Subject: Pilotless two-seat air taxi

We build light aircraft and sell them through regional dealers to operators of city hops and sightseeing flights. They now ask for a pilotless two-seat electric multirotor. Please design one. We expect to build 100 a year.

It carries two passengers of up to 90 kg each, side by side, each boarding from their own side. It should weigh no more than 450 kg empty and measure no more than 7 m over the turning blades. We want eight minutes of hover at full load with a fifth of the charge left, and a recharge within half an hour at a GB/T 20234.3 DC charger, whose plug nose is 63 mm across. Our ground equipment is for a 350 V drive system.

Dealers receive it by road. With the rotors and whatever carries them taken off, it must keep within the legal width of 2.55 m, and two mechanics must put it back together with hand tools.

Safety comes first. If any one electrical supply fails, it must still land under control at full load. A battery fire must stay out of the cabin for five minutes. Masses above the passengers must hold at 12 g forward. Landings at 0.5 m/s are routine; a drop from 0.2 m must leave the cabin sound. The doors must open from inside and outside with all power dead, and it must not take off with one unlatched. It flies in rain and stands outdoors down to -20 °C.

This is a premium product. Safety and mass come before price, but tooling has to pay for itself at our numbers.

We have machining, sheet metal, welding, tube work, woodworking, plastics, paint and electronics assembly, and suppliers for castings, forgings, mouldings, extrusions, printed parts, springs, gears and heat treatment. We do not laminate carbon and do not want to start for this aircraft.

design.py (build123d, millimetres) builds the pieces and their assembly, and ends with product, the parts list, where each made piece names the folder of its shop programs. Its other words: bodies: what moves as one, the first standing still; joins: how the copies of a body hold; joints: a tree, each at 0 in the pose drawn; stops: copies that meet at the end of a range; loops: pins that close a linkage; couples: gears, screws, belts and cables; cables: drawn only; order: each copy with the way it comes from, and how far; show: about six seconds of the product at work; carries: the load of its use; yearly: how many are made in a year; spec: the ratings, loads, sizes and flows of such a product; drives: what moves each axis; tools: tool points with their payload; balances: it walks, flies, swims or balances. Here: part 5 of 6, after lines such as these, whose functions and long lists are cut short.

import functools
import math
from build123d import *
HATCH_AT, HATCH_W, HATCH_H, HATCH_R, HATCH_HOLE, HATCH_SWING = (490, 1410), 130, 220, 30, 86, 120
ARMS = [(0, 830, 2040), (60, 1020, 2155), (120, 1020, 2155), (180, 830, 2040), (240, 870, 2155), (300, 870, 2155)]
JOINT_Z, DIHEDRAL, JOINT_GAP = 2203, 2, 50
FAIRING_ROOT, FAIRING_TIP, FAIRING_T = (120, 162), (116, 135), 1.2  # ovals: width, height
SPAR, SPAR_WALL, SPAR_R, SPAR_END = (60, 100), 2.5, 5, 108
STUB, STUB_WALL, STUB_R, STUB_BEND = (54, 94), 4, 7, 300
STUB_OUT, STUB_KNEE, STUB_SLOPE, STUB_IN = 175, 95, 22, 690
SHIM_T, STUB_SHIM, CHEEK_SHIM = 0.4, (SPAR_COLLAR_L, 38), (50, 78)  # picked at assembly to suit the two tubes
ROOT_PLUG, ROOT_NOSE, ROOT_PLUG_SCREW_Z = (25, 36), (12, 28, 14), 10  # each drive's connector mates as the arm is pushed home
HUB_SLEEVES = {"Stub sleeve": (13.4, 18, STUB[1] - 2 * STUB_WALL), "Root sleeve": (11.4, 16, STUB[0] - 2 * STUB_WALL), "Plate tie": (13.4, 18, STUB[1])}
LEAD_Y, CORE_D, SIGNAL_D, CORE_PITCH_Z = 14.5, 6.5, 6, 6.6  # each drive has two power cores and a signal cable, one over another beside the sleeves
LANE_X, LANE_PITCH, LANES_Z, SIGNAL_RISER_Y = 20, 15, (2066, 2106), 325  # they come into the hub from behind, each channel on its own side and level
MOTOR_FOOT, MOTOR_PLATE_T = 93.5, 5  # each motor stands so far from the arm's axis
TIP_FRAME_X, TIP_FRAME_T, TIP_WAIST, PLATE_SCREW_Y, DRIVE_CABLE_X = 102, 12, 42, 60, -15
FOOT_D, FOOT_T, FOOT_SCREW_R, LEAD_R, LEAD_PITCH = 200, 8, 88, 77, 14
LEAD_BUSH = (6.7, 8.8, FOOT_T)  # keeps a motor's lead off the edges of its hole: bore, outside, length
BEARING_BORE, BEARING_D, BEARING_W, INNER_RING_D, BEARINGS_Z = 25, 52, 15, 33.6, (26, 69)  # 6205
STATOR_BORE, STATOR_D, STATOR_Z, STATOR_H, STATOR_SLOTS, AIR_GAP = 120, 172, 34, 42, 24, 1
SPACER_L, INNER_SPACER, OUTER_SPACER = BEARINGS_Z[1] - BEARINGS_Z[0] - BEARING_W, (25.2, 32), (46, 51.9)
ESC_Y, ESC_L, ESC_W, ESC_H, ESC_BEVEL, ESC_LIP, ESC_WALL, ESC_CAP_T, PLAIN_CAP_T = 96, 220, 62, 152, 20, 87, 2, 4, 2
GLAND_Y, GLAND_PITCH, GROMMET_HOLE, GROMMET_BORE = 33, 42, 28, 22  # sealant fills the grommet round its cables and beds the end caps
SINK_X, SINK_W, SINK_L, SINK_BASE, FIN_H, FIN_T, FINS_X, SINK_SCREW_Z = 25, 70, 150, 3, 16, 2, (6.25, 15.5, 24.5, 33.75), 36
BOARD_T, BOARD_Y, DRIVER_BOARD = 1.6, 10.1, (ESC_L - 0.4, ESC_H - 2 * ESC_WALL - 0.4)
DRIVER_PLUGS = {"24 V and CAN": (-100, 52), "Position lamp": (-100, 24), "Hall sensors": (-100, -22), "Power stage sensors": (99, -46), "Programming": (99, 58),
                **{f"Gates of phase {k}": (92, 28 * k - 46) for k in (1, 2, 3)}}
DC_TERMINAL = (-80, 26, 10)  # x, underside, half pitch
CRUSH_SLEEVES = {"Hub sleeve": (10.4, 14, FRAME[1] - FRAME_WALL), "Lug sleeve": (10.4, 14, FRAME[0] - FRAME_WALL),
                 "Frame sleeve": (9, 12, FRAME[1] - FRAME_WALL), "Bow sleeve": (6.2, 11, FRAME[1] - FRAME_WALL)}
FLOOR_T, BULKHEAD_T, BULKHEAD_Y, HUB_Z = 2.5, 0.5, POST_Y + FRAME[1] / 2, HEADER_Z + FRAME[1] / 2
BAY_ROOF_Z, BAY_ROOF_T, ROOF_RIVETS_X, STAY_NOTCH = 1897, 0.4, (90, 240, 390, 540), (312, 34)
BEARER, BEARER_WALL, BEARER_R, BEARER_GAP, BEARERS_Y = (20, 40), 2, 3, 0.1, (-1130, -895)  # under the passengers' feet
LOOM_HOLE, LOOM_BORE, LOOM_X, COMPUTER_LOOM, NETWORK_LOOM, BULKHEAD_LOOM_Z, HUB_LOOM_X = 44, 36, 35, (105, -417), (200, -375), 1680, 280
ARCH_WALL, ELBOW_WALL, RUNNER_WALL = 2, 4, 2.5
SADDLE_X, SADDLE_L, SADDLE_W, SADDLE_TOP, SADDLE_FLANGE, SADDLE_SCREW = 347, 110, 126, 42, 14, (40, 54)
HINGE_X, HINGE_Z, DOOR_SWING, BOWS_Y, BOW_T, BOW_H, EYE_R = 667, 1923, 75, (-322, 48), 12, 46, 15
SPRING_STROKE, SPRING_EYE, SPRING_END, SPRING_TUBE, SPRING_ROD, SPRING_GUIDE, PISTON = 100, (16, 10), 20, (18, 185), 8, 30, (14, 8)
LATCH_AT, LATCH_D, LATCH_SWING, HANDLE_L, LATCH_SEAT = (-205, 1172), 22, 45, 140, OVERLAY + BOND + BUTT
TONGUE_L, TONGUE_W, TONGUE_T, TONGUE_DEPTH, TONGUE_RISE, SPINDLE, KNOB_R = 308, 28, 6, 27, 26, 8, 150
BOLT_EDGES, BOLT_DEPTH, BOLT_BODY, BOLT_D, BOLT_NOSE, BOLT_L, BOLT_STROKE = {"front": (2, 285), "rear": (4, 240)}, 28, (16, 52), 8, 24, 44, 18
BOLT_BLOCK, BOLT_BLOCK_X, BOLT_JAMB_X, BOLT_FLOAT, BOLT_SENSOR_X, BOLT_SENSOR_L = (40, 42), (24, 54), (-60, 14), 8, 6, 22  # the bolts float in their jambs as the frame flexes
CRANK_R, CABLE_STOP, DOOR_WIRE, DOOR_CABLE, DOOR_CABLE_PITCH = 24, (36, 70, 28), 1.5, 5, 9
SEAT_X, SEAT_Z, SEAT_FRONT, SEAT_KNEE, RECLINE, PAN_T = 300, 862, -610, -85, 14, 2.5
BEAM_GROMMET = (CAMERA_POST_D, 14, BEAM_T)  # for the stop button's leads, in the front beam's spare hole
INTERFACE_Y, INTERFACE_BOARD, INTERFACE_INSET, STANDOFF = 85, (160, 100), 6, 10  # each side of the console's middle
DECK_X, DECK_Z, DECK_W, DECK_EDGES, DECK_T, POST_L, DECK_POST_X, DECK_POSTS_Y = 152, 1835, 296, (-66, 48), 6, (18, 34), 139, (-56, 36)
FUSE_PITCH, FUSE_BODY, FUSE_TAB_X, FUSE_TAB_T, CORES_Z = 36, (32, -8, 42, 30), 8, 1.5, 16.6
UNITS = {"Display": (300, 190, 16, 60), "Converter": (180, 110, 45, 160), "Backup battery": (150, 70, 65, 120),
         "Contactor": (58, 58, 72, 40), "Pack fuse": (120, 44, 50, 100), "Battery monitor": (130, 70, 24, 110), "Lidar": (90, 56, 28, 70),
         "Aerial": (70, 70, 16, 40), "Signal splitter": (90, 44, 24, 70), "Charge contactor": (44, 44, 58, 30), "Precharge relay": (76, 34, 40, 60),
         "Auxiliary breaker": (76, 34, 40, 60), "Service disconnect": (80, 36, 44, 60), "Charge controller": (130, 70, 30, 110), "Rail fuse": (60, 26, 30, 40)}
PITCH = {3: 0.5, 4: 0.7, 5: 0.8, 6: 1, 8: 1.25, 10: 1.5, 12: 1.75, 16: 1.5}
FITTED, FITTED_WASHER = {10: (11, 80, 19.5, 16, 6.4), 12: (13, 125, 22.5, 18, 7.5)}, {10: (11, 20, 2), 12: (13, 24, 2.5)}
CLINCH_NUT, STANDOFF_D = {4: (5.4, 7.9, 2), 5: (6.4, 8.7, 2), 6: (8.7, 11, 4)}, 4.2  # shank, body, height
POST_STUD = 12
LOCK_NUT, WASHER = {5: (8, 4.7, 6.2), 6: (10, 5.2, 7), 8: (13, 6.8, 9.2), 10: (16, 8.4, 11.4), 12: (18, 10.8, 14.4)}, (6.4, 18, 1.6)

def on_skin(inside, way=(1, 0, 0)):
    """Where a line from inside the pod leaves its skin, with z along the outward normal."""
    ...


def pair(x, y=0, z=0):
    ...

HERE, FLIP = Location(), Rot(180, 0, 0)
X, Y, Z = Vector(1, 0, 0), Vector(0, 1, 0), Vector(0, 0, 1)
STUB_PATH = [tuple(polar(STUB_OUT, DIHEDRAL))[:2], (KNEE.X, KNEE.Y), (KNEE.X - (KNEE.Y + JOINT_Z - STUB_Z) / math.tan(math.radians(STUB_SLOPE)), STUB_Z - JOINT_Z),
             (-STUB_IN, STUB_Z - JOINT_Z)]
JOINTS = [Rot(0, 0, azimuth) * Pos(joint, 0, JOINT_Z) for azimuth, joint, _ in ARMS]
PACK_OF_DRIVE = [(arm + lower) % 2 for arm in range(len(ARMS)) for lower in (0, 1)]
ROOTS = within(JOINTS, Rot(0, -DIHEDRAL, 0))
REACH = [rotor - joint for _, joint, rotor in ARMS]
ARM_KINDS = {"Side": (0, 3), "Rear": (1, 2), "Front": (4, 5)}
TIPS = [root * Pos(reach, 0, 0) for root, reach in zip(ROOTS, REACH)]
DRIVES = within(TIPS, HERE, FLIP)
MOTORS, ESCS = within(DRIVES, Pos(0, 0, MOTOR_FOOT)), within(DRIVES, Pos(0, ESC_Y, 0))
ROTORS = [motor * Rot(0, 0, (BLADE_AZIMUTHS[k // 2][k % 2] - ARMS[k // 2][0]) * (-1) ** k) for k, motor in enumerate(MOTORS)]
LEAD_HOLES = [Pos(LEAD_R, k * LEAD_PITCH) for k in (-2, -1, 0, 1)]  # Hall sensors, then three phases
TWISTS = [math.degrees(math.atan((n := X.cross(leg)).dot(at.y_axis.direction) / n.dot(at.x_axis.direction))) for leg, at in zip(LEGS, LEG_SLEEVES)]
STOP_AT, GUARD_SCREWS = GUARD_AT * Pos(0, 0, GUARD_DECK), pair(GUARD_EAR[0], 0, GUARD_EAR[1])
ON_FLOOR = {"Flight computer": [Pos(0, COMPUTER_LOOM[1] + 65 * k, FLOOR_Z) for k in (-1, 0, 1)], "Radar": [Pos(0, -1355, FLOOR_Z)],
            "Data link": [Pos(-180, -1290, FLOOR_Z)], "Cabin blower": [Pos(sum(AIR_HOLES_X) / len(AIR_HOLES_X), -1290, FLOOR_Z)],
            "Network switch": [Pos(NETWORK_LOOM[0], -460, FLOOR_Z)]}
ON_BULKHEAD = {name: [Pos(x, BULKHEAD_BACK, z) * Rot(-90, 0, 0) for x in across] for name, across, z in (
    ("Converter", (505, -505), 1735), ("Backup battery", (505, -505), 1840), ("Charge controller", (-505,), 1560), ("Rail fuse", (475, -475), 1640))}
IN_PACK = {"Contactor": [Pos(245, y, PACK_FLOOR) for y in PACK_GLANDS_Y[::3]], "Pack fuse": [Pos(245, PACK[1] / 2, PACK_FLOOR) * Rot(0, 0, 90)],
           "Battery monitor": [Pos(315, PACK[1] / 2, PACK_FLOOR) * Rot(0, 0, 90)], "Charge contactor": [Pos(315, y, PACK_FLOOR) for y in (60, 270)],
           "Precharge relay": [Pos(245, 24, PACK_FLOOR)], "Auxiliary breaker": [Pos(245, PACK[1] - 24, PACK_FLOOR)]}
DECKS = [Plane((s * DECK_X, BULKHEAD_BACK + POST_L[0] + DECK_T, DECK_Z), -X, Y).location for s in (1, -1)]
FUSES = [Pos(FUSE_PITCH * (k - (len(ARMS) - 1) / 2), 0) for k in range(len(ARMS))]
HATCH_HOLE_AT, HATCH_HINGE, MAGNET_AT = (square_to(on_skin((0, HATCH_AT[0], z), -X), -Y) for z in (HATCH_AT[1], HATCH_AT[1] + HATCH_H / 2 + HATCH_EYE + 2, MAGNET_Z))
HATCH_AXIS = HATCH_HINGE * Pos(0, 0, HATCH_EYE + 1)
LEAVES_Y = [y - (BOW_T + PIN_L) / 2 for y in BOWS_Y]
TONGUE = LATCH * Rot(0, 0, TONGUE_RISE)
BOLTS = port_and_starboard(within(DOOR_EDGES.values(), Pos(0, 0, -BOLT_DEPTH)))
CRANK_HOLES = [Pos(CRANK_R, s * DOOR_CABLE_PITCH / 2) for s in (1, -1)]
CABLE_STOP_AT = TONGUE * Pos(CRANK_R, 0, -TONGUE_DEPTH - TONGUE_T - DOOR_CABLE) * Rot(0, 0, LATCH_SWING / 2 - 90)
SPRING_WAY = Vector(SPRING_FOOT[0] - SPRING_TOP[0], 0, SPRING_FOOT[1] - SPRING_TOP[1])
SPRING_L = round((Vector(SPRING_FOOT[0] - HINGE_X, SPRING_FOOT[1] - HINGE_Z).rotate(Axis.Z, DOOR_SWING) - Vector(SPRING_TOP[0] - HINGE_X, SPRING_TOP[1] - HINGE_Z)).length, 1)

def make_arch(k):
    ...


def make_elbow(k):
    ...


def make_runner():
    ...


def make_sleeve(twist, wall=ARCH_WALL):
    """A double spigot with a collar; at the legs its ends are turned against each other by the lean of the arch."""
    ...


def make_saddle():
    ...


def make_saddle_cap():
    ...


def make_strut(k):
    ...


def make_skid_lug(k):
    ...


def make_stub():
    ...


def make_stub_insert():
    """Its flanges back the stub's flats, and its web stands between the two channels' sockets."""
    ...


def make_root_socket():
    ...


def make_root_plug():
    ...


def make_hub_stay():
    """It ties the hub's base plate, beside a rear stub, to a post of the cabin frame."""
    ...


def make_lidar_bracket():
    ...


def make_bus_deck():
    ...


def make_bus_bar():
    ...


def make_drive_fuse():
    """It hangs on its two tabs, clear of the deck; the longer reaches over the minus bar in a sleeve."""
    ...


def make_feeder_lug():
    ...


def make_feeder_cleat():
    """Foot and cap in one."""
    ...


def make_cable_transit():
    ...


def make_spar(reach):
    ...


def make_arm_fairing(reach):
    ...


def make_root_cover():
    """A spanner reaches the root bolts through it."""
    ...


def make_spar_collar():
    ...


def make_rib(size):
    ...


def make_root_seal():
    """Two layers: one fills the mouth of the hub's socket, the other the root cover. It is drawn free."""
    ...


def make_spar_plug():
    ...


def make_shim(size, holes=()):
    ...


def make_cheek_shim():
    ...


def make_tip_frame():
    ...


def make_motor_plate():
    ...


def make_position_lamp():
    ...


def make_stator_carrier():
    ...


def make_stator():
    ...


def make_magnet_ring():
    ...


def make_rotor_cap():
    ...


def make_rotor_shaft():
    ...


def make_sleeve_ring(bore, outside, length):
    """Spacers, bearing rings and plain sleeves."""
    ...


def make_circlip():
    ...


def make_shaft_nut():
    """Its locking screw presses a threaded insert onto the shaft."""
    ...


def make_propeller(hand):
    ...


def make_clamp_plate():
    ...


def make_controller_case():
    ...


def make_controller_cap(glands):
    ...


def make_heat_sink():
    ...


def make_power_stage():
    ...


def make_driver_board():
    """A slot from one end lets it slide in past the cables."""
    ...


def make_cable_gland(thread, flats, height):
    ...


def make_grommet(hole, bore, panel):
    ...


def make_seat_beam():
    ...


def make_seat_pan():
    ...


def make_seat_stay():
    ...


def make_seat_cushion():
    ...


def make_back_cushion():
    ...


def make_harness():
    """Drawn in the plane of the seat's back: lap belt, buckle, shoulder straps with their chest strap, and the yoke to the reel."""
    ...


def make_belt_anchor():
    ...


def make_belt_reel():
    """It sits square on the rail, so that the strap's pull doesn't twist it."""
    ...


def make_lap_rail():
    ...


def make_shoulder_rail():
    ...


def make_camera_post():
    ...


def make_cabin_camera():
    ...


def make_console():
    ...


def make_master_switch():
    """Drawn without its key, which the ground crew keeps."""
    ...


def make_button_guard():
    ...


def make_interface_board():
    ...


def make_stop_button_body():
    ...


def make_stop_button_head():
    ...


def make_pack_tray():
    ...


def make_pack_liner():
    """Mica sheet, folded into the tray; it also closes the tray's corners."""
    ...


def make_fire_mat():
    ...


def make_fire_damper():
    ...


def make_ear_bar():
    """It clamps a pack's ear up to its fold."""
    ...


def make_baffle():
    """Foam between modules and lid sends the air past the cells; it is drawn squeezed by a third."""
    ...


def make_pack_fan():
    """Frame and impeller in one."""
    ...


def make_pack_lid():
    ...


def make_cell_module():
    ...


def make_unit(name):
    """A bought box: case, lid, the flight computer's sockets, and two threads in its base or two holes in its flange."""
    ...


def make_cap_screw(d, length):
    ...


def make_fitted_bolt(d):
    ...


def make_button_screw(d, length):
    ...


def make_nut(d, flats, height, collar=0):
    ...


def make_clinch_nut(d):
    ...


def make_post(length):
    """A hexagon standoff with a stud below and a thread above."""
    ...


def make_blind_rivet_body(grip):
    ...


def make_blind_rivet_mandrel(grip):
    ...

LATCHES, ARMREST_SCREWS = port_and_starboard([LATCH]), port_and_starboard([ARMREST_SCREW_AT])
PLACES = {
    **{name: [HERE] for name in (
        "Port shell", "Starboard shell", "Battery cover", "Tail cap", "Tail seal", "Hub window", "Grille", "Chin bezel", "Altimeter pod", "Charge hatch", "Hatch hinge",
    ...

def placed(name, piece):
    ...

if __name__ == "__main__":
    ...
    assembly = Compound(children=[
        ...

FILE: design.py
        *placed("Bearer rivet", make_blind_rivet_body(FLOOR_T + BEARER_WALL)),  # Bearer rivet
        *placed("Bearer rivet mandrel", make_blind_rivet_mandrel(FLOOR_T + BEARER_WALL)),  # Bearer rivet mandrel
        *placed("Roof rivet", make_blind_rivet_body(BAY_ROOF_T + BULKHEAD_T)),  # Roof rivet
        *placed("Roof rivet mandrel", make_blind_rivet_mandrel(BAY_ROOF_T + BULKHEAD_T)),  # Roof rivet mandrel
        *placed("Floor grommet", make_grommet(LOOM_HOLE, LOOM_BORE, FLOOR_T)),  # Floor grommet
        *placed("Bulkhead grommet", make_grommet(LOOM_HOLE, LOOM_BORE, BULKHEAD_T)),  # Bulkhead grommet
        *placed("Floor nut", make_clinch_nut(5)),  # Floor nut
        *placed("Floor unit nut", make_clinch_nut(4)),  # Floor unit nut
        *placed("Sill nut", make_nut(5, *LOCK_NUT[5])),  # Sill nut
        *placed("Front arch", make_arch(0)),  # Front arch
        *placed("Front elbow", make_elbow(0)),  # Front elbow
        *placed("Front port sleeve", make_sleeve(TWISTS[0])),  # Front port sleeve
        *placed("Front starboard sleeve", make_sleeve(-TWISTS[0])),  # Front starboard sleeve
        *placed("Front leg screw", make_button_screw(6, 25)),  # Front leg screw
        *placed("Front strut", make_strut(0)),  # Front strut
        *placed("Front skid lug", make_skid_lug(0)),  # Front skid lug
        *placed("Front strut bolt", make_cap_screw(12, 140)),  # Front strut bolt
        *placed("Rear arch", make_arch(1)),  # Rear arch
        *placed("Rear elbow", make_elbow(1)),  # Rear elbow
        *placed("Rear port sleeve", make_sleeve(TWISTS[1])),  # Rear port sleeve
        *placed("Rear starboard sleeve", make_sleeve(-TWISTS[1])),  # Rear starboard sleeve
        *placed("Rear leg screw", make_button_screw(6, 25)),  # Rear leg screw
        *placed("Rear strut", make_strut(1)),  # Rear strut
        *placed("Rear skid lug", make_skid_lug(1)),  # Rear skid lug
        *placed("Rear strut bolt", make_cap_screw(12, 200)),  # Rear strut bolt
        *placed("Runner", make_runner()),  # Runner
        *placed("Runner sleeve", make_sleeve(0, RUNNER_WALL)),  # Runner sleeve
        *placed("Runner screw", make_button_screw(6, 25)),  # Runner screw
        *placed("Saddle", make_saddle()),  # Saddle
        *placed("Saddle cap", make_saddle_cap()),  # Saddle cap
        *placed("Saddle screw", make_cap_screw(8, 25)),  # Saddle screw
        *placed("Lug bolt", make_cap_screw(10, 70)),  # Lug bolt
        *placed("Stub", make_stub()),  # Stub
        *placed("Stub insert", make_stub_insert()),  # Stub insert
        *placed("Root socket", make_root_socket()),  # Root socket
        *placed("Stub bolt", make_fitted_bolt(12)),  # Stub bolt
        *placed("Stub washer", make_sleeve_ring(*FITTED_WASHER[12])),  # Stub washer
        *placed("Stub nut", make_nut(12, *LOCK_NUT[12])),  # Stub nut
        *placed("Stub sleeve", make_sleeve_ring(*HUB_SLEEVES["Stub sleeve"])),  # Stub sleeve
        *placed("Root sleeve", make_sleeve_ring(*HUB_SLEEVES["Root sleeve"])),  # Root sleeve
        *placed("Plate tie", make_sleeve_ring(*HUB_SLEEVES["Plate tie"])),  # Plate tie
        *placed("Hub stay", make_hub_stay()),  # Hub stay
        *placed("Hub stay bolt", make_cap_screw(8, 110)),  # Hub stay bolt
        *placed("Hub stay nut", make_nut(8, *LOCK_NUT[8])),  # Hub stay nut
        *placed("Hub screw", make_cap_screw(6, 16)),  # Hub screw
        *placed("Hub bolt", make_cap_screw(10, 100)),  # Hub bolt
        *placed("Hub nut", make_nut(10, *LOCK_NUT[10])),  # Hub nut
        *placed("Bus deck", make_bus_deck()),  # Bus deck
        *placed("Bus bar", make_bus_bar()),  # Bus bar
        *placed("Bar screw", make_button_screw(4, 10)),  # Bar screw
        *placed("Drive fuse", make_drive_fuse()),  # Drive fuse
        *placed("Fuse screw", make_button_screw(5, 8)),  # Fuse screw
        *placed("Terminal screw", make_cap_screw(6, 12)),  # Terminal screw
        *placed("Terminal nut", make_clinch_nut(6)),  # Terminal nut
        *placed("Feeder lug", make_feeder_lug()),  # Feeder lug
        *placed("Feeder cleat", make_feeder_cleat()),  # Feeder cleat
        *placed("Feeder cleat screw", make_button_screw(4, 10)),  # Feeder cleat screw
        *placed("Cable transit", make_cable_transit()),  # Cable transit
        *placed("Short post", make_post(POST_L[0])),  # Short post
        *placed("Long post", make_post(POST_L[1])),  # Long post
        *placed("Deck screw", make_button_screw(5, 12)),  # Deck screw
        *placed("Deck nut", make_nut(5, *LOCK_NUT[5])),  # Deck nut
        *placed("Lidar", make_unit("Lidar")),  # Lidar
        *placed("Lidar bracket", make_lidar_bracket()),  # Lidar bracket
        *placed("Lidar screw", make_button_screw(4, 10)),  # Lidar screw
        *placed("Lidar foot screw", make_button_screw(4, 8)),  # Lidar foot screw
        *placed("Signal splitter", make_unit("Signal splitter")),  # Signal splitter
        *placed("Aerial", make_unit("Aerial")),  # Aerial
        *placed("Hub unit screw", make_button_screw(4, 12)),  # Hub unit screw
        *placed("Aerial screw", make_button_screw(4, 12)),  # Aerial screw
        *placed("Side spar", make_spar(REACH[0])),  # Side spar
        *placed("Side fairing", make_arm_fairing(REACH[0])),  # Side fairing
        *placed("Rear spar", make_spar(REACH[1])),  # Rear spar
        *placed("Rear fairing", make_arm_fairing(REACH[1])),  # Rear fairing
        *placed("Front spar", make_spar(REACH[4])),  # Front spar
        *placed("Front fairing", make_arm_fairing(REACH[4])),  # Front fairing
        *placed("Root cover", make_root_cover()),  # Root cover
        *placed("Root rib", make_rib(FAIRING_ROOT)),  # Root rib
        *placed("Tip rib", make_rib(FAIRING_TIP)),  # Tip rib
        *placed("Root bolt", make_fitted_bolt(10)),  # Root bolt
        *placed("Root washer", make_sleeve_ring(*FITTED_WASHER[10])),  # Root washer
        *placed("Root nut", make_nut(10, *LOCK_NUT[10])),  # Root nut
        *placed("Spar collar", make_spar_collar()),  # Spar collar
        *placed("Root plug", make_root_plug()),  # Root plug
        *placed("Root plug screw", make_button_screw(4, 10)),  # Root plug screw
        *placed("Tip frame", make_tip_frame()),  # Tip frame
        *placed("Frame peg", make_cap_screw(6, 16)),  # Frame peg
        *placed("Motor plate", make_motor_plate()),  # Motor plate
        *placed("Plate screw", make_cap_screw(6, 20)),  # Plate screw
        *placed("Port lamp", make_position_lamp()),  # Port lamp
        *placed("Starboard lamp", make_position_lamp()),  # Starboard lamp
        *placed("Lamp screw", make_button_screw(4, 16)),  # Lamp screw
        *placed("Spar grommet", make_grommet(GROMMET_HOLE, GROMMET_BORE, SPAR_WALL)),  # Spar grommet
        *placed("Root seal", make_root_seal()),  # Root seal
        *placed("Spar plug", make_spar_plug()),  # Spar plug
        *placed("Stub shim", make_shim(STUB_SHIM)),  # Stub shim
        *placed("Cheek shim", make_cheek_shim()),  # Cheek shim
        *placed("Stator carrier", make_stator_carrier()),  # Stator carrier
        *placed("Lead bush", make_sleeve_ring(*LEAD_BUSH)),  # Lead bush
        *placed("Stator", make_stator()),  # Stator
        *placed("Foot screw", make_cap_screw(6, 14)),  # Foot screw
        *placed("Circlip", make_circlip()),  # Circlip
        *placed("Bearing outer ring", make_sleeve_ring(INNER_RING_D + 0.4, BEARING_D, BEARING_W)),  # Bearing outer ring
        *placed("Bearing inner ring", make_sleeve_ring(BEARING_BORE, INNER_RING_D, BEARING_W)),  # Bearing inner ring
        *placed("Outer spacer", make_sleeve_ring(*OUTER_SPACER, SPACER_L)),  # Outer spacer
        *placed("Inner spacer", make_sleeve_ring(*INNER_SPACER, SPACER_L)),  # Inner spacer
        *placed("Magnet ring", make_magnet_ring()),  # Magnet ring
        *placed("Ring screw", make_button_screw(4, 10)),  # Ring screw
        *placed("Rotor cap", make_rotor_cap()),  # Rotor cap
        *placed("Rotor shaft", make_rotor_shaft()),  # Rotor shaft
        *placed("Shaft nut", make_shaft_nut()),  # Shaft nut
        *placed("Upper propeller", make_propeller(1)),  # Upper propeller
        *placed("Lower propeller", make_propeller(-1)),  # Lower propeller
        *placed("Clamp plate", make_clamp_plate()),  # Clamp plate
        *placed("Propeller screw", make_cap_screw(8, 60)),  # Propeller screw
        *placed("Controller case", make_controller_case()),  # Controller case
        *placed("Gland cap", make_controller_cap(True)),  # Gland cap
        *placed("Plain cap", make_controller_cap(False)),  # Plain cap
        *placed("Cap screw", make_cap_screw(4, 12)),  # Cap screw
        *placed("Phase gland", make_cable_gland(16, 19, 25)),  # Phase gland
        *placed("Grommet", make_grommet(GROMMET_HOLE, GROMMET_BORE, ESC_WALL)),  # Grommet
        *placed("Heat sink", make_heat_sink()),  # Heat sink
        *placed("Sink screw", make_cap_screw(4, 16)),  # Sink screw
        *placed("Capacitor screw", make_button_screw(4, 10)),  # Capacitor screw
        *placed("Power stage", make_power_stage()),  # Power stage
        *placed("Driver board", make_driver_board()),  # Driver board
        *placed("Controller screw", make_cap_screw(5, 16)),  # Controller screw
        *placed("Seat beam", make_seat_beam()),  # Seat beam
        *placed("Beam grommet", make_grommet(*BEAM_GROMMET)),  # Beam grommet
        *placed("Beam bolt", make_cap_screw(8, 100)),  # Beam bolt
        *placed("Beam nut", make_nut(8, *LOCK_NUT[8])),  # Beam nut
        *placed("Seat pan", make_seat_pan()),  # Seat pan
        *placed("Seat bolt", make_button_screw(8, 16)),  # Seat bolt
        *placed("Seat nut", make_nut(8, *LOCK_NUT[8])),  # Seat nut
        *placed("Seat stay", make_seat_stay()),  # Seat stay
        *placed("Post bolt", make_cap_screw(8, 100)),  # Post bolt
        *placed("Post nut", make_nut(8, *LOCK_NUT[8])),  # Post nut
        *placed("Stay bolt", make_button_screw(8, 16)),  # Stay bolt
        *placed("Stay nut", make_nut(8, *LOCK_NUT[8])),  # Stay nut
        *placed("Seat cushion", make_seat_cushion()),  # Seat cushion
        *placed("Back cushion", make_back_cushion()),  # Back cushion
        *placed("Harness", make_harness()),  # Harness
        *placed("Lap rail", make_lap_rail()),  # Lap rail
        *placed("Lap bolt", make_cap_screw(8, 100)),  # Lap bolt
        *placed("Lap nut", make_nut(8, *LOCK_NUT[8])),  # Lap nut
        *placed("Belt anchor", make_belt_anchor()),  # Belt anchor
        *placed("Belt bolt", make_cap_screw(8, 55)),  # Belt bolt
        *placed("Belt nut", make_nut(8, *LOCK_NUT[8])),  # Belt nut
        *placed("Shoulder rail", make_shoulder_rail()),  # Shoulder rail
        *placed("Shoulder bolt", make_cap_screw(8, 140)),  # Shoulder bolt
        *placed("Shoulder nut", make_nut(8, *LOCK_NUT[8])),  # Shoulder nut
        *placed("Belt reel", make_belt_reel()),  # Belt reel
        *placed("Reel bolt", make_cap_screw(8, 55)),  # Reel bolt
        *placed("Reel nut", make_nut(8, *LOCK_NUT[8])),  # Reel nut
        *placed("Camera post", make_camera_post()),  # Camera post
        *placed("Post screw", make_cap_screw(6, 16)),  # Post screw
        *placed("Cabin camera", make_cabin_camera()),  # Cabin camera
        *placed("Console", make_console()),  # Console
        *placed("Console screw", make_button_screw(5, 10)),  # Console screw
        *placed("Master switch", make_master_switch()),  # Master switch
        *placed("Master switch nut", make_nut(22, 27, 3)),  # Master switch nut
        *placed("Stop button", make_stop_button_body()),  # Stop button
        *placed("Stop button head", make_stop_button_head()),  # Stop button head
        *placed("Stop button nut", make_nut(22, 27, 3)),  # Stop button nut
        *placed("Button guard", make_button_guard()),  # Button guard
        *placed("Guard screw", make_button_screw(5, 16)),  # Guard screw
        *placed("Guard nut", make_nut(5, *LOCK_NUT[5])),  # Guard nut
        *placed("Interface board", make_interface_board()),  # Interface board
        *placed("Board screw", make_cap_screw(3, 6)),  # Board screw
        *placed("Board standoff", make_sleeve_ring(3, STANDOFF_D, STANDOFF)),  # Board standoff
        *placed("Display", make_unit("Display")),  # Display
        *placed("Display screw", make_button_screw(4, 12)),  # Display screw
        *placed("Display arm screw", make_button_screw(5, 12)),  # Display arm screw
        *placed("Flight computer", make_unit("Flight computer")),  # Flight computer
        *placed("Radar", make_unit("Radar")),  # Radar
        *placed("Data link", make_unit("Data link")),  # Data link
        *placed("Network switch", make_unit("Network switch")),  # Network switch
        *placed("Cabin blower", make_unit("Cabin blower")),  # Cabin blower
        *placed("Floor unit screw", make_button_screw(4, 10)),  # Floor unit screw
        *placed("Converter", make_unit("Converter")),  # Converter
        *placed("Backup battery", make_unit("Backup battery")),  # Backup battery
        *placed("Rail fuse", make_unit("Rail fuse")),  # Rail fuse
        *placed("Charge controller", make_unit("Charge controller")),  # Charge controller
        *placed("Bulkhead unit screw", make_button_screw(4, 10)),  # Bulkhead unit screw
        *placed("Pack tray", make_pack_tray()),  # Pack tray
        *placed("Pack lid", make_pack_lid()),  # Pack lid
        *placed("Pack liner", make_pack_liner()),  # Pack liner
        *placed("Fire mat", make_fire_mat()),  # Fire mat
        *placed("Fire damper", make_fire_damper()),  # Fire damper
        *placed("Service disconnect", make_unit("Service disconnect")),  # Service disconnect
        *placed("Disconnect screw", make_button_screw(4, 10)),  # Disconnect screw
        *placed("Lid screw", make_button_screw(4, 8)),  # Lid screw
        *placed("Pack bolt", make_cap_screw(8, 100)),  # Pack bolt
        *placed("Pack nut", make_nut(8, *LOCK_NUT[8])),  # Pack nut
        *placed("Pack gland", make_cable_gland(25, 29, 27)),  # Pack gland
        *placed("Gland nut", make_nut(25, 30, 3.5)),  # Gland nut
        *placed("Ear bar", make_ear_bar()),  # Ear bar
        *placed("Baffle", make_baffle()),  # Baffle
        *placed("Pack fan", make_pack_fan()),  # Pack fan
        *placed("Fan screw", make_cap_screw(4, 45)),  # Fan screw
        *placed("Tray nut", make_clinch_nut(4)),  # Tray nut
        *placed("Cell module", make_cell_module()),  # Cell module
        *placed("Contactor", make_unit("Contactor")),  # Contactor
        *placed("Pack fuse", make_unit("Pack fuse")),  # Pack fuse
        *placed("Battery monitor", make_unit("Battery monitor")),  # Battery monitor
        *placed("Charge contactor", make_unit("Charge contactor")),  # Charge contactor
        *placed("Precharge relay", make_unit("Precharge relay")),  # Precharge relay
        *placed("Auxiliary breaker", make_unit("Auxiliary breaker")),  # Auxiliary breaker
        *placed("Pack unit screw", make_button_screw(4, 10)),  # Pack unit screw
    ])


# ================================================================ product
SHELL, TEMPERED, STAINLESS, SPRUCE = "ABS V0", "alloy steel 42CrMo4", "stainless steel 304", "spruce"
ALLOY, HARD, SHEET, PROFILE = "aluminium 6061-T6", "aluminium 7075-T6", "aluminium 5052-H32", "aluminium 6063-T6"
WHITE, BLACK, GREY, BRIGHT, CREAM, NYLON = "white paint", "black paint", "#3c4048 paint", "aluminium", "#e4d6b8 plastic", "dark grey plastic"
MOTOR = "frameless outer-rotor motor 190 x 42, 350 V, 70 N m, 24 kW peak, Hall sensors"
GAS_SPRING, TURN_LATCH = "gas spring 550 N, tube 18, rod 8, 100 of stroke, eye ends, with a damped end stop", "turn latch with lever handle, 45 degrees, with detents"
STOP_BUTTON = "latching mushroom stop button for a 22 mm hole, two break contacts"
RESTRAINT = "four-point harness 15 kN with turn buckle and inertia reel, polyester webbing 45 x 1.5"
DOOR_BOLT = "sprung plunger bolt for a Bowden cable, stainless, 8 mm, stroke 18, shot by its spring"
SIDES, ENDS = ("Port", "Starboard"), ("Front", "Rear")


def xyz(v):
    return [round(c, 4) + 0.0 for c in v]


def thread(male, d, pitch, start, end, at=HERE):
    return {"male": male, "d": d, "pitch": pitch, "from": xyz((at * Pos(0, 0, start)).position), "to": xyz((at * Pos(0, 0, end)).position)}


def made(name, material, finish, **more):
    return {"folder": name.lower().replace(" ", "_"), "material": material, "finish": finish, **more}


def bought(text, grams, finish, **more):
    return {"bought": text, "grams": grams, "finish": finish, **more}


def unit(name, text, grams, finish):
    return bought(text, grams, finish, threads=[thread(False, 4, 0.7, 0, 11, at) for at in pair(UNITS[name][3] / 2)])


def post(length):
    return bought(f"male-female hexagon standoff M5 x {length} + {POST_STUD}, 8 across flats, polyamide", 2, "white plastic", material="PA6-GF30",
                  threads=[thread(True, 5, 0.8, 0, -POST_STUD), thread(False, 5, 0.8, length, length - POST_STUD)])


def shoulder_screw(length, grams):
    return bought(f"shoulder screw 8 x {length}, M6, ISO 7379, 12.9", grams, "blackened steel", material="alloy steel 12.9", threads=[thread(True, 6, 1, 0, -11)])


def fitted_bolt(d, grams):
    shank, length, threaded, *_ = FITTED[d]
    return bought(f"hexagon fitted bolt DIN 609 M{d} x {length}, shank {shank} k6, 10.9", grams, "zinc steel", material="alloy steel 10.9", threads=[thread(True, d, PITCH[d], threaded - length, -length)])


def rivet(length, grip, mandrel=False, steel=False):
    name = f"{'stainless' if steel else 'aluminium'} dome-head blind rivet 4.8 x {length}, set in {grip:g} mm"
    if mandrel:
        return bought(name, 0.65, "zinc steel", material="mild steel")
    return bought(name, 1.6, "stainless steel", material=STAINLESS, set=True) if steel else bought(name, 0.6, BRIGHT, material="aluminium AlMg3.5", set=True)


def grommet(hole, bore, panel, grams):
    return bought(f"rubber grommet {hole} x {bore}, {panel} mm panel", grams, "black rubber", material="rubber", flexible=True)


VENT_PLUG = bought("slotted vent plug for a 36 mm hole, with insect mesh, nylon", 2, "white plastic", material="PA6")
SENSOR = "factor-1 inductive proximity switch 8 mm, 24 V, range 3 mm on all metals"
FLUE = bought("flexible stainless flue liner 130 with end rings, cut to length", 150, "stainless steel", material=STAINLESS)


def share(name, k=0, of=1):
    """The indices of a piece's copies in the k-th of several like groups."""
    each = len(PLACES[name]) // of
    return range(k * each, (k + 1) * each)


def copies(name, k=0, of=1):
    return [f"{name}-{i + 1}" for i in share(name, k, of)]


def way_of(place, way):
    return xyz((place * Pos(way)).position - place.position)


def put(name, way=Z, travel=60, k=0, of=1, **more):
    """Steps for a piece's copies, each coming from a way in its own frame."""
    steps = {}
    for i in share(name, k, of):
        steps.setdefault(tuple(way_of(PLACES[name][i], way)), []).append(f"{name}-{i + 1}")
    return [{"put": names, "from": list(direction), "travel": travel, **more} for direction, names in steps.items()]


def each(names, way=Z, travel=60, k=0, of=1):
    return [step for name in names for step in put(name, way, travel, k, of)]


def bring(names, way, travel):
    return [{"put": names, "from": xyz(way), "travel": travel}]


def along(name, travel, *moves, k=0, of=1):
    """Steps for copies that come off their own axis and then by further moves, given as on the port side."""
    return [{"put": [f"{name}-{i + 1}"], "path": [way_of(at, Z * travel), *([x if at.position.X > 0 else -x, y, z] for x, y, z in moves)]}
            for i in share(name, k, of) for at in [PLACES[name][i]]]


def riveted(name):
    return [step for *parts, at in zip(copies(f"{name} rivet"), copies(f"{name} rivet mandrel"), PLACES[f"{name} rivet"]) for step in bring(parts, way_of(at, Z), 30)]


def reach_in(names, way, travel, first=None, aside=None):
    """A step inside the cabin: it comes in through the windscreen's opening and along above a seat."""
    name, copy = (first or names[0]).rsplit("-", 1)
    moves = [Vector(way) * travel, *([Vector(aside)] if aside else [])]
    start = sum(moves, PLACES[name][int(copy) - 1].position)
    inward, hand = X * -math.copysign(30, start.X), Vector(math.copysign(SEAT_X, start.X), SEAT_FRONT, 1550)
    return [{"put": names, "path": [*map(xyz, moves), xyz(inward), xyz(hand - start - inward), xyz(Y * -1500)]}]


def from_inside(name, way, travel, k=0, of=1):
    return [step for i in share(name, k, of) for step in reach_in([f"{name}-{i + 1}"], way_of(PLACES[name][i], way), travel)]


def group(name, first, steps):
    return [{"group": name, "steps": [{"put": [first]}, *steps]}]


def motor_steps(k):
    up, own = way_of(MOTORS[k], Z), {"k": k, "of": len(MOTORS)}
    bearing = lambda j: bring([f"Bearing {ring} ring-{2 * k + j}" for ring in ("outer", "inner")], up, 80)
    return [*group(f"bell {k + 1}", f"Rotor cap-{k + 1}", [*put("Magnet ring", -Z, 40, **own), *put("Ring screw", **own), *put("Rotor shaft", Z, 120, **own)]),
            *group(f"motor {k + 1}", f"Stator carrier-{k + 1}", [
                *put("Lead bush", Z, 20, **own), *put("Stator", Z, 80, **own), *bearing(1), *each(["Outer spacer", "Inner spacer"], Z, 70, **own), *bearing(2), *put("Circlip", Z, 20, **own),
                *bring([f"@bell {k + 1}"], up, 100), *each(["Shaft nut", "Motor plate"], -Z, 40, **own), *put("Foot screw", **own)])]


def controller_steps(k):
    own = {"k": k, "of": len(ESCS)}
    return group(f"controller {k + 1}", f"Controller case-{k + 1}", [*put("Grommet", **own), *put("Power stage", X, 240, **own), *put("Heat sink", Y, **own), *each(["Sink screw", "Capacitor screw"], **own)])


def closing_steps(k):
    """The cables are drawn in and their cores screwed down; then the board slides in past them and is plugged at its ends."""
    own = {"k": k, "of": len(ESCS)}
    return [*put("Driver board", X, 240, **own), *each(["Gland cap", "Plain cap"], X, **own), *each(["Cap screw", "Phase gland"], **own)]


def arm_steps(k):
    kind, j = next((kind, arms.index(k)) for kind, arms in ARM_KINDS.items() if k in arms)
    own, drives = {"k": k, "of": len(ARMS)}, (2 * k, 2 * k + 1)
    inner, outer = copies("Tip frame", **own)[::-1]
    steps = [*each(["Spar collar", "Root plug"], -X, 240, **own), *put("Root plug screw", travel=20, **own),
             *each(["Root rib", "Root seal"], -X, 80, **own), *put("Spar plug", X, 60, **own), *put("Tip rib", X, 260, **own), *put(f"{kind} fairing", Y, 100, j, 2), *put("Root cover", Y, 100, **own), *put("Spar grommet", **own),
             *bring([inner], way_of(TIPS[k], X), 240), *bring([outer], way_of(TIPS[k], X), 40), *put("Frame peg", **own)]
    for i in drives:
        steps += bring([f"@motor {i + 1}"], way_of(DRIVES[i], Z), 100) + put("Plate screw", k=i, of=len(DRIVES))
    for i in drives:
        steps += bring([f"@controller {i + 1}"], way_of(DRIVES[i], Y), 100) + put("Controller screw", k=i, of=len(DRIVES)) + closing_steps(i)
    if kind == "Side":
        steps += put(f"{SIDES[j]} lamp", X) + put("Lamp screw", k=j, of=2)
    return [*(step for i in drives for step in motor_steps(i) + controller_steps(i)), *group(f"arm {k + 1}", f"{kind} spar-{j + 1}", steps),
            *each(["Stub shim", "Cheek shim"], travel=10, **own), *bring([f"@arm {k + 1}"], way_of(ROOTS[k], X), 260), *each(["Root bolt", "Root washer", "Root nut"], travel=90, **own)]


def propeller_steps():
    return [*put("Upper propeller", Z), *put("Lower propeller", -Z), *each(["Clamp plate", "Propeller screw"], travel=70)]


def pack_steps(k):
    own = {"k": k, "of": 2}
    return [*group(f"pack {k + 1}", f"Pack tray-{k + 1}", [*put("Pack liner", travel=220, **own), *each(["Tray nut", "Pack gland", "Gland nut", "Fire damper", "Service disconnect", "Disconnect screw"], travel=25, **own),
                                                         *each(["Cell module", *IN_PACK], travel=220, **own),
                                                         *each(["Pack unit screw", "Pack fan", "Fan screw", "Duct seal", "Baffle", "Pack lid", "Lid screw", "Fire mat"], **own)]),
            *bring([f"@pack {k + 1}"], Y, 400), *({"put": [bar], "path": path} for bar, path in zip(copies("Ear bar", **own), ([xyz(X * 60)], [xyz(X * -25), xyz(Y * 400)]))),
            *put("Pack bolt", travel=110, **own), *along("Pack nut", 16, (700, 0, 0), **own)]


def skid_steps():
    steps = []
    for k, end in enumerate(ENDS):
        legs = [step for j, side in enumerate(SIDES) for way in [way_of(PLACES[f"{end} {side.lower()} sleeve"][0], -Z)]
                for step in bring([f"{end} {side.lower()} sleeve-1"], way, 80) + bring([f"{end} elbow-{j + 1}"], way, 80) + put("Runner sleeve", Z, 80, 2 * j + k, 4)]
        steps += group(f"{end.lower()} legs", f"{end} arch-1", [*legs, *put(f"{end} leg screw"), *put("Saddle", k=k, of=2), *put("Saddle cap", -Z, k=k, of=2), *put("Saddle screw", k=k, of=2)])
    return [*steps, *group("skids", "@front legs", [*put("Runner", X, 80), *bring(["@rear legs"], Y, 80), *put("Runner screw")]),
            *each([f"{side} blister" for side in SIDES], -Z, 80), *each(["Front strut", "Rear strut"], -Z, 160), *bring(["@skids"], -Z, 300), *put("Front strut bolt", travel=150),
            *along("Rear strut bolt", 210, (30 - SADDLE_X, 0, 0), (0, -650, 0), (0, 0, 400), (0, -1750, 0))]


def deck_steps(k):
    """The feeders' lugs are bolted on last, and with the battery cover and the hood off every fuse is in reach."""
    own = {"k": k, "of": 2}
    return [*each(["Short post", "Deck nut", "Feeder cleat", "Feeder cleat screw"], travel=30, **own),
            *group(f"deck {k + 1}", f"Bus deck-{k + 1}", each(["Bus bar", "Terminal nut", "Bar screw", "Drive fuse", "Fuse screw"], **own)), *bring([f"@deck {k + 1}"], Y, 60),
            *each(["Long post", "Feeder lug", "Terminal screw", "Bus cover", "Deck screw"], **own)]


def stub_steps(k):
    """The sleeves are slid in from its ends, and glued under their holes."""
    own = {"k": k, "of": len(ARMS)}
    return group(f"stub {k + 1}", f"Stub-{k + 1}", [*bring(copies("Stub sleeve", **own), way_of(JOINTS[k], -X), 240), *bring(copies("Root sleeve", **own), way_of(ROOTS[k], X), 200),
                                                    *each(["Stub insert", "Root socket"], X, 40, **own)])


def hub_steps():
    """The hub's loom, with the root sockets on it, is laid in before the top plate closes; its tails go down through the bay's roof to the fuses."""
    return [*(step for k in range(len(ARMS)) for step in stub_steps(k)), *group("top plate", "Hub top plate-1", each(["Aerial", "Aerial screw"])),
            *group("lidar", "Lidar bracket-1", each(["Lidar", "Lidar screw"], travel=20)),
            *group("hub", "Hub base plate-1", [*bring(["@lidar"], Z, 60), *each(["Lidar foot screw", "Signal splitter", "Hub unit screw", "Hub cover post", "Hub cover nut"]),
                                               *(step for k in range(len(ARMS)) for step in bring([f"@stub {k + 1}"], Z, 120)), *put("Plate tie", travel=100), *bring(["@top plate"], Z, 150),
                                               *put("Stub bolt", travel=135), *each(["Stub washer", "Stub nut"]), *put("Hub cover", -Z), *put("Hub cover screw")]),
            *each([f"{side} hub collar" for side in SIDES], Z, 400), *bring(["@hub"], Z, 400), *each(["Hub bolt", "Hub screw"], travel=120), *from_inside("Hub nut", Z, 40),
            *group("cap", "Port hub cap-1", put("Hub window", -Z)), *bring(["@cap"], Z, 400), *put("Starboard hub cap", Z, 400)]


def pillar_steps(k):
    """Its foot goes down through the floor, and it is pushed against the frame."""
    name, s, own = f"{SIDES[k]} pillar", (-1) ** k, {"k": k, "of": 2}
    return [*group(name.lower(), f"{name}-1", put("Pillar bush", -Z, 70, **own)), {"put": [f"@{name.lower()}"], "path": [[10 * s, 0, 0], [10 * s, -10, 110], [400 * s, 0, 0]]},
            *put("Pillar bolt", travel=135, **own), *(step for name in ("Pillar washer", "Pillar nut") for j, up in enumerate((300, -300)) for step in along(name, 30, (0, 0, up), k=2 * k + j, of=4))]


def cabin_steps():
    frames = [step for k, frame in enumerate(copies("Cabin frame")) for step in group(f"frame {k + 1}", frame, [*bring(copies("Pillar sleeve", k, 2), -Y, 170), *each(CRUSH_SLEEVES, Z, 90, k, 2)])]
    return [*frames, {"put": ["Floor-1"]}, *each(["Floor nut", "Floor unit nut", "Floor grommet"]), *each(["Board standoff", "Floor bearer"], -Z), *riveted("Bearer"),
            *bring(["@frame 1"], Y, 1300), *bring(["@frame 2"], Y, 1300), *riveted("Floor"), *each(["Front skid lug", "Rear skid lug"], -Z, 120), *put("Lug bolt", travel=80),
            *each(["Rear bow", "Front bow"], -Y, 450), *put("Bow screw", travel=110), *pillar_steps(0), *pillar_steps(1),
            *each(ON_FLOOR), *put("Floor unit screw"), *put("Seat beam", travel=200), *put("Beam grommet", travel=20), *put("Beam bolt", travel=110), *put("Beam nut"), *each(["Lap rail", "Lap bolt", "Lap nut", "Belt anchor", "Belt bolt", "Belt nut"], travel=110),
            *group("bulkhead", "Bulkhead-1", [*put("Bulkhead grommet"), *put("Bulkhead seal", -Y)]), *put("Inlet stay", -X), *riveted("Stay"), *bring(["@bulkhead"], Y, 100),
            *group("shoulder rail", "Shoulder rail-1", [*put("Belt reel", -Y), *each(["Reel bolt", "Reel nut"])]), *bring(["@shoulder rail"], -Y, 60), *put("Shoulder bolt", travel=150), *put("Shoulder nut"),
            *bring(copies("Hub stay"), Y, 60), *each(["Hub stay bolt", "Hub stay nut"], travel=120),
            *put("Air duct"), *each(ON_BULKHEAD), *put("Bulkhead unit screw"), *deck_steps(0), *deck_steps(1),
            *group("inlet", "Inlet bracket-1", each(["Charge inlet", "Inlet screw", "Inlet nut", "Earth screw", "Earth nut"], travel=80)), *bring(["@inlet"], Y, 60), *each(["Bracket screw", "Bracket nut"], travel=20),
            *each(["Interface board", "Board screw"]), *group("console", "Console-1", each(["Master switch", "Master switch nut"])), *bring(["@console"], Z, 150), *put("Console screw"),
            *group("guard", "Button guard-1", [*bring(["Stop button-1", "Stop button head-1"], Z, 100), *put("Stop button nut", travel=110)]), *bring(["@guard"], Z, 60), *each(["Guard screw", "Guard nut"], travel=25),
            *each(["Display arm", "Display arm screw", "Display", "Display screw"]), *each(["Camera post", "Post screw", "Cabin camera"], travel=140),
            *({"put": [pan], "path": [xyz(Z * 10), xyz(way * 700)]} for pan, way in zip(copies("Seat pan"), (X, -X))), *put("Seat bolt"), *along("Seat nut", 20, (0, 0, -20), (900, 0, 0)),
            *bring(["Seat stay-1"], X, 200), *bring(["Seat stay-2"], -X, 200), *put("Post bolt", travel=110), *each(["Post nut", "Stay bolt", "Stay nut"], travel=25),
            *bring(copies("Seat cushion"), Z, 150), *put("Back cushion", travel=150), {"put": copies("Harness"), "in_place": "threaded"},
            *(step for side, way in zip(SIDES, (X, -X)) for step in each([f"{side} {name} cleat" for name in ("lower", "upper", "belly", "sill")], way, 100)),
            *each(["Cleat screw", "Sill screw", "Sill nut"]), *pack_steps(0), *pack_steps(1),
            *group("bay roof", "Bay roof-1", [*each([f"{side} tail cleat" for side in SIDES], -Z), *put("Cable transit")]), *bring(["@bay roof"], Y, 60), *riveted("Roof"), *put("Cover insert", travel=20)]


def side_steps(k):
    side, way, own = SIDES[k], (X, -X)[k], {"k": k, "of": 2}
    return [*group(f"{side.lower()} side", f"{side} shell-1", [*each([f"{side} {name}" for name in ("door seal", "seam seal", "striker", "front jamb", "rear jamb")], -way, 800),
                                                               *each(["Bolt sensor", "Latch sensor"], -Z, 40, **own), *put("Cabin vent", **own)]), *bring([f"@{side.lower()} side"], way, 900)]

def cover_steps():
    return [*group("tail cap", "Tail cap-1", put("Tail seal", -Y, 600)), *bring(["@tail cap"], Y, 700), *group("hatch", "Charge hatch-1", put("Hatch magnet", -Z, 20)),
            *group("cover", "Battery cover-1", [
                *each([*(f"{side} cover socket" for side in SIDES), "Lower pack duct", "Upper pack duct"], -Y, 200), *each(["Bay vent", "Cover grip", "Hatch ring", "Cover magnet"]),
                *bring(["Hatch hinge-1"], way_of(HATCH_HINGE, Z), 30), *bring(["@hatch"], way_of(HATCH_HINGE, Z), 30), *put("Hatch pin", travel=70)]),
            *bring(["@cover"], Y, 700), *put("Cover screw")]


def skin_steps():
    """The windscreen's frame stands in a jig ahead of the pillars while the two sides close over its edge."""
    return [*put("Windscreen frame", Z, 400), *side_steps(0), *side_steps(1), *cover_steps(),
            *put("Grille", -Y, 150), *put("Chin bezel", -Y, 150), *each(["Landing camera", "Belly aerial"]), *each(["Altimeter pod", "Altimeter"], -Z, 100)]


def door_steps(k):
    side, way, own = SIDES[k], (X, -X)[k], {"k": k, "of": 2}
    bolts = [step for i in share("Door bolt", **own) for step in reach_in([f"Door bolt body-{i + 1}", f"Door bolt-{i + 1}"], way_of(BOLTS[i], X), BOLT_BLOCK_X[1] + 1, aside=way_of(BOLTS[i], X * 10 - Z * 25))]
    return [*group(f"{side.lower()} stile", f"Door stile-{k + 1}", bring([f"Door rail-{k + 1}"], -Y, 40)),
            *group(f"{side.lower()} tongue", f"Latch tongue-{k + 1}", each(["Knob screw", "Inside knob"], **own)),
            *group(f"{side.lower()} door", f"{side} door frame-1", [
                *put(f"{side} door pane", -way, 150), *put(f"{side} armrest", way), *bring([f"Latch barrel-{k + 1}", f"Latch handle-{k + 1}"], way_of(LATCHES[k], Z), 60), *put("Latch nut", **own),
                *each(["Armrest screw", "Armrest washer", "Armrest nut"], **own), *each([f"{side} {edge} bolt eye" for edge in BOLT_EDGES], -way), *put(f"{side} cable stop", -way),
                *each(["Front leaf", "Rear leaf"], X, **own), *put("Leaf screw", **own), *put(f"{side} rail pad", -way), *bring([f"@{side.lower()} stile"], -way, 80), *put("Stile screw", **own)]),
            *reach_in([f"Gas spring tube-{k + 1}", f"Gas spring rod-{k + 1}"], -Y, 60), *from_inside("Horn pin", Z, 30, **own),
            *bring([f"@{side.lower()} door"], way, 300), *put("Hinge pin", travel=30, **own), *bolts,
            *reach_in([f"Spring spacer-{k + 1}"], -way, 30), *from_inside("Spring pin", Z, 30, **own),
            *reach_in([f"@{side.lower()} tongue"], way_of(LATCHES[k], -Z), 15, f"Latch tongue-{k + 1}"), *from_inside("Tongue screw", Z, 20, **own),
            *from_inside("Latch keeper", -X, 20, **own), *from_inside("Keeper screw", Z, 25, **own)]


def joined(how, first, second):
    """Joins each copy of the first piece to the copy of the second in the same group."""
    return [[a, copies(second)[i * len(PLACES[second]) // len(PLACES[first])], how] for i, a in enumerate(copies(first))]


DOOR_FITTINGS = ("door pane", "armrest", "rail pad", "front bolt eye", "rear bolt eye")


def joins():
    bonded = [(f"Starboard {name}", f"Port {name}") for name in ("shell", "hub collar", "hub cap")]
    bonded += [("Windscreen", "Windscreen frame"), ("Altimeter pod", "Starboard shell"), ("Altimeter", "Altimeter pod"),
               ("Root cover", "Root rib"), ("Seat cushion", "Seat pan"), ("Back cushion", "Seat pan"), ("Cell module", "Pack liner"), ("Baffle", "Pack lid"),
               ("Door rail", "Door stile"), ("Stub", "Hub top plate"), ("Stub", "Hub base plate"), ("Stub shim", "Stub"), ("Cheek shim", "Stub"),
               ("Stub sleeve", "Stub"), ("Root sleeve", "Stub"), ("Stub insert", "Stub"), ("Root socket", "Stub insert"), ("Pillar sleeve", "Cabin frame"),
               ("Pack liner", "Pack tray"), ("Fire mat", "Pack lid"), ("Fire damper", "Pack tray"), ("Cable transit", "Bay roof"),
               ("Belly aerial", "Starboard shell"), ("Air duct", "Port shell"), ("Bulkhead seal", "Bulkhead"), ("Tail seal", "Tail cap"), ("Duct seal", "Pack fan"),
               ("Lead bush", "Stator carrier"), ("Hatch magnet", "Charge hatch"), ("Hatch pin", "Hatch hinge")]
    bonded += [(name, "Battery cover") for name in ("Lower pack duct", "Upper pack duct", "Bay vent", "Cover grip", "Hatch ring", "Hatch hinge", "Cover magnet")]
    out = []
    for k, side in enumerate(SIDES):
        bonded += [(name, f"{side} shell") for name in ("Windscreen frame", "Grille", "Chin bezel", "Tail cap")] + [(name, f"{side} hub cap") for name in (f"{side} hub collar", "Hub window")]
        bonded += [(f"{side} {name}", f"{side} shell") for name in (
            "hub collar", "lower cleat", "upper cleat", "belly cleat", "sill cleat", "door seal", "seam seal", "blister", "striker", "front jamb", "rear jamb")]
        bonded += [(f"{side} {name}", f"{side} door frame") for name in DOOR_FITTINGS]
        bonded += [(f"{side} hub collar", "Tail cap"), (f"{side} tail cleat", "Bay roof"), (f"{side} cover socket", "Battery cover")]
        bonded += [(f"{side} cable stop", f"{side} door pane")]
        out += [[copy, f"{side} {edge} {seat}-1", "glue"] for name, seat in (("Door bolt body", "bolt eye"), ("Bolt sensor", "jamb")) for copy, edge in zip(copies(name, k, 2), BOLT_EDGES)]
        out += [[bearer, f"Cabin frame-{k + 1}", "glue"] for bearer in copies("Floor bearer")]
        out += [[bush, f"{side} pillar-1", "glue"] for bush in copies("Pillar bush", k, 2)]
        out += [[vent, f"{side} shell-1", "glue"] for vent in copies("Cabin vent", k, 2)]
        out += [[insert, f"{side} {name} cleat-1", "press"] for insert, name in zip(copies("Cover insert", k, 2), ("lower", "upper", "belly", "tail"))]
        out += [[f"Landing camera-{k + 1}", "Chin bezel-1", "glue"], [f"Latch sensor-{k + 1}", f"{side} striker-1", "glue"], [f"Door rail-{k + 1}", f"{side} rail pad-1", "glue"]]
        out += [[sleeve, f"{end} elbow-{k + 1}", "glue"] for j, end in enumerate(ENDS) for sleeve in (f"{end} {side.lower()} sleeve-1", f"Runner sleeve-{2 * k + j + 1}")]
    for kind, arms in ARM_KINDS.items():
        for j, k in enumerate(arms):
            ribs = [f"Root rib-{k + 1}", f"Tip rib-{k + 1}"]
            out += [[name, f"{kind} spar-{j + 1}", "glue"] for name in (*ribs, f"Spar collar-{k + 1}", f"Root seal-{k + 1}", f"Spar plug-{k + 1}", *copies("Tip frame", k, len(ARMS)))]
            out += [[half, rib, "glue"] for half in copies(f"{kind} fairing", j, 2) for rib in ribs]
    pressed = [("Stator", "Stator carrier"), ("Magnet ring", "Rotor cap"), ("Bearing outer ring", "Stator carrier"), ("Bearing inner ring", "Rotor shaft"),
               ("Terminal nut", "Bus bar"), ("Floor nut", "Floor"), ("Floor unit nut", "Floor"), ("Board standoff", "Floor"), ("Tray nut", "Pack tray")]
    return out + [j for a, b in bonded for j in joined("glue", a, b)] + [j for a, b in pressed for j in joined("press", a, b)]


ROTOR_NAMES = [f"{level} rotor {k + 1}" for k in range(len(ARMS)) for level in ("upper", "lower")]
DOORS, HANDLES, SPRINGS, RODS = ([f"{side.lower()} {name}" for side in SIDES] for name in ("door", "handle", "gas spring", "spring rod"))
BOLT_NAMES = [f"{side.lower()} {edge} bolt" for side in SIDES for edge in BOLT_EDGES]


def bodies():
    out = {"frame": [], "stop button": ["Stop button head-1"], "charge hatch": ["Charge hatch-1", "Hatch magnet-1"], **{name: [bolt] for name, bolt in zip(BOLT_NAMES, copies("Door bolt"))}}
    for k, name in enumerate(ROTOR_NAMES):
        out[name] = [f"{('Upper', 'Lower')[k % 2]} propeller-{k // 2 + 1}", *(c for piece in (
            "Rotor cap", "Magnet ring", "Ring screw", "Rotor shaft", "Shaft nut", "Bearing inner ring", "Inner spacer", "Clamp plate", "Propeller screw") for c in copies(piece, k, len(ROTORS)))]
    for k, side in enumerate(SIDES):
        out[DOORS[k]] = [*(f"{side} {name}-1" for name in ("door frame", "cable stop", *DOOR_FITTINGS)), *(c for piece in (
            "Front leaf", "Rear leaf", "Leaf screw", "Door stile", "Door rail", "Stile screw", "Spring pin", "Spring spacer", "Latch keeper", "Keeper screw", "Latch barrel", "Latch nut",
            "Armrest screw", "Armrest washer", "Armrest nut", "Door bolt body") for c in copies(piece, k, 2))]
        out[HANDLES[k]] = [f"{piece}-{k + 1}" for piece in ("Latch handle", "Latch tongue", "Tongue screw", "Inside knob", "Knob screw")]
        out[SPRINGS[k]], out[RODS[k]] = [f"Gas spring tube-{k + 1}"], [f"Gas spring rod-{k + 1}"]
    return out


def joint(name, kind, on, at, axis, **more):
    return {"name": name, "type": kind, "on": on, "moves": name, "at": xyz(at), "axis": xyz(axis), **more}


def joints():
    out = [joint(name, "hinge", "frame", (at * Pos(0, 0, BEARINGS_Z[1])).position, way_of(at, Z)) for name, at in zip(ROTOR_NAMES, MOTORS)]
    for k, s in enumerate((1, -1)):
        tube = PLACES["Gas spring tube"][k]
        out += [joint(DOORS[k], "hinge", "frame", (s * HINGE_X, LEAVES_Y[1], HINGE_Z), Y * -s, range=[0, DOOR_SWING], after={HANDLES[k]: LATCH_SWING},
                      holds_by=[f"Gas spring rod-{k + 1}", f"Gas spring tube-{k + 1}"]),
                joint(HANDLES[k], "hinge", DOORS[k], LATCHES[k].position, way_of(LATCHES[k], Z * s), range=[0, LATCH_SWING], holds_by=[f"Latch handle-{k + 1}", f"Latch barrel-{k + 1}"]),
                joint(SPRINGS[k], "hinge", "frame", tube.position, Y * -s),
                joint(RODS[k], "slide", SPRINGS[k], tube.position, way_of(tube, X), range=[round(length - SPRING_WAY.length, 1) for length in (SPRING_L - SPRING_STROKE, SPRING_L)])]
    out += [joint(name, "slide", DOORS[k // 2], at.position, way_of(at, X), range=[0, BOLT_STROKE]) for k, (name, at) in enumerate(zip(BOLT_NAMES, BOLTS))]
    return out + [joint("stop button", "slide", "frame", STOP_AT.position, -Z, range=[0, 5], holds_by=["Stop button head-1", "Stop button-1"]),
                  joint("charge hatch", "hinge", "frame", HATCH_AXIS.position, way_of(HATCH_AXIS, -X), range=[0, HATCH_SWING], holds_by="hand")]


def cable(d, finish, corners, at=HERE, r=None, on="frame"):
    """A cable along straight runs, with a bend of three diameters, or of r, at each corner."""
    points = [(at * Pos(*corner)).position for corner in corners]
    runs = [(b - a).normalized() for a, b in zip(points, points[1:])]
    through = [(points[0], runs[0])]
    for k, (p, a, b) in enumerate(zip(points[1:], runs, runs[1:])):
        reach = ((r or {}).get(k + 1) or 3.1 * d) * math.tan(math.radians(a.get_angle(b) / 2))
        through += [(p - a * reach, a), (p + b * reach, b)]
    return {"d": d, "finish": finish, "through": [[on, xyz(p), xyz(way)] for p, way in through + [(points[-1], runs[-1])]]}


def door_cables(k):
    """A Bowden cable from the latch to each bolt: its sheath runs behind the door's border, and its wire from the tongue to the bolt."""
    side, out = lambda p: Vector(p.X * (-1) ** k, p.Y, p.Z), []
    behind_pane = lambda y, z, depth=16: (on_skin((0, y, z)) * Pos(0, 0, -depth)).position
    ways = ([behind_pane(-215, 945, 50), behind_pane(-400, 850), *(behind_pane(y, 840) for y in (-650, -900)), behind_pane(-1060, 850, 26)], [behind_pane(-215, 1085, 34)])
    for j, (way, s, lead_out, lead_in) in enumerate(zip(ways, (1, -1), (100, 92), (55, 50))):
        stop, bolt = (lambda x: (CABLE_STOP_AT * Pos(x, s * DOOR_CABLE_PITCH / 2)).position), (lambda x: (BOLTS[j] * Pos(x, 0)).position)
        tail, crank = BOLT_NOSE + BOLT_BODY[1], (TONGUE * CRANK_HOLES[j] * Pos(0, 0, -TONGUE_DEPTH - TONGUE_T)).position
        corners = [side(p) for p in (stop(CABLE_STOP[1] - 12), stop(CABLE_STOP[1] + lead_out), *way, bolt(tail + lead_in), bolt(tail))]
        sheath = cable(DOOR_CABLE, "black rubber", corners, r=dict.fromkeys(range(len(corners)), 30), on=DOORS[k])
        first, last = sheath["through"][0][2], sheath["through"][-1][2]
        wire = [[HANDLES[k], xyz(side(crank)), first], [DOORS[k], xyz(side(stop(CABLE_STOP[0]))), first], *sheath["through"], [BOLT_NAMES[2 * k + j], xyz(side(bolt(BOLT_L))), last]]
        out += [sheath, {"d": DOOR_WIRE, "finish": "stainless steel", "through": wire}]
    return out


def hub_cables(k):
    """Two cores from a drive's fuse and a signal cable from its channel's splitter, through the hub and a stub to the root socket."""
    (arm, lower), pack = divmod(k, 2), PACK_OF_DRIVE[k]
    rank, side, y = (arm - 2, 1 - arm)[pack] % len(ARMS), (-1) ** pack, LEAD_Y * (-1) ** lower
    lane, fuse, out = side * (LANE_X + rank * LANE_PITCH), (DECKS[pack] * FUSES[::-side][rank] * Pos(0, FUSE_BODY[2], CORES_Z)).position, []
    for up in (-CORE_PITCH_Z, 0, CORE_PITCH_Z):
        z, riser, beside = LANES_Z[pack] + up, fuse.Y + up, lane - side * LANE_PITCH / 2
        in_stub = lambda x: (JOINTS[arm] * Pos(x, y, z - JOINT_Z)).position
        mouth = in_stub(-STUB_IN - 35)
        turn = [(lane, mouth.Y, z)] if arm in ARM_KINDS["Side"] else [(lane, 238 if arm in ARM_KINDS["Rear"] else -60, z), mouth]
        start = ([(fuse.X, riser, fuse.Z), (fuse.X, riser, BAY_ROOF_Z + 28), (lane, riser, HUB_Z - 17), (lane, riser, z)] if up else
                 [(beside, 197, HUB_Z - 12), (beside, SIGNAL_RISER_Y, HUB_Z - 12), (beside, SIGNAL_RISER_Y, z), (beside, SIGNAL_RISER_Y - 25, z), (lane, SIGNAL_RISER_Y - 50, z)])
        corners = [*start, *turn, in_stub(STUB_PATH[2][0]), *((ROOTS[arm] * Pos(x, y, up)).position for x in (-STUB_KNEE, STUB_OUT - ROOT_PLUG[0]))]
        out.append(cable(CORE_D if up else SIGNAL_D, "orange rubber" if up else "black rubber", corners, r={len(corners) - j: STUB_BEND for j in (2, 3)}))
    return out


def drive_cables(k):
    """From the root plug through the spar to the controller, and from there to the motor."""
    arm, lower = divmod(k, 2)
    x, apart, root = DRIVE_CABLE_X, CORE_PITCH_Z, STUB_OUT + 1 + ROOT_PLUG[0] - REACH[arm]
    side, board, module = ESC_Y + GLAND_Y, ESC_Y + BOARD_Y + BOARD_T, ESC_Y + ESC_W - ESC_WALL - 17
    plug = lambda name, along=0, h=3: (DRIVER_PLUGS[name][0], board + h, along - DRIVER_PLUGS[name][1])
    core, signal, out = ESC_Y + DC_TERMINAL[1] - CORE_D / 2, board + 4, []
    for j in (-1, 0, 1):
        ends = [(x, core, j * apart), (DC_TERMINAL[0], core, j * DC_TERMINAL[2])] if j else [(x, signal, 0), (x - 40, signal, 0), plug("24 V and CAN", 6, 4)]
        out.append(cable(CORE_D if j else SIGNAL_D, "orange rubber" if j else "black rubber", [(root, LEAD_Y, j * apart), (x, LEAD_Y, j * apart), *ends], DRIVES[k]))
    above, winding = MOTOR_FOOT - 22, MOTOR_FOOT + STATOR_Z - 11
    for j in (-1, 0, 1):
        end, y, z = 176 + 8 * j, LEAD_PITCH * j, GLAND_PITCH * j
        out.append(cable(CORE_D, "black rubber" if j < 0 else "red rubber", [(SINK_X + 31, side, 28 * j), (SINK_X + 45, side, 28 * j), (ESC_L / 2 - 14, side, z), (end, side, z),
                                                                            (end, y, above), (LEAD_R, y, above), (LEAD_R, y, winding)], DRIVES[k]))
    hall, beside, gap = LEAD_HOLES[0].position.Y, x + 6, apart / 2
    to_plug = lambda name, z: [(beside, board + 3, z), (beside, *plug(name, 2)[1:]), plug(name, 2)]
    leads = [[(LEAD_R, hall, winding), (LEAD_R, hall, above - 8), (beside, 70, above - 8), (beside, 70, gap), *to_plug("Hall sensors", gap)],
             [plug("Power stage sensors"), plug("Power stage sensors", 0, 13), (SINK_X + 25, board + 13, 38), (SINK_X + 25, module, 38)]]
    for name in (f"Gates of phase {j}" for j in (1, 2, 3)):
        turn = plug(name, 4, module + 8 - board)
        leads.append([plug(name, 4), turn, (SINK_X + 31, *turn[1:])])
    if arm in ARM_KINDS["Side"] and not lower:
        leads.append([(SPAR_END + 22, 8, -4), (SPAR_END + 22, 64, -gap), (beside, 64, -gap), *to_plug("Position lamp", -gap)])
    return out + [cable(3, "black rubber", corners, DRIVES[k]) for corners in leads]
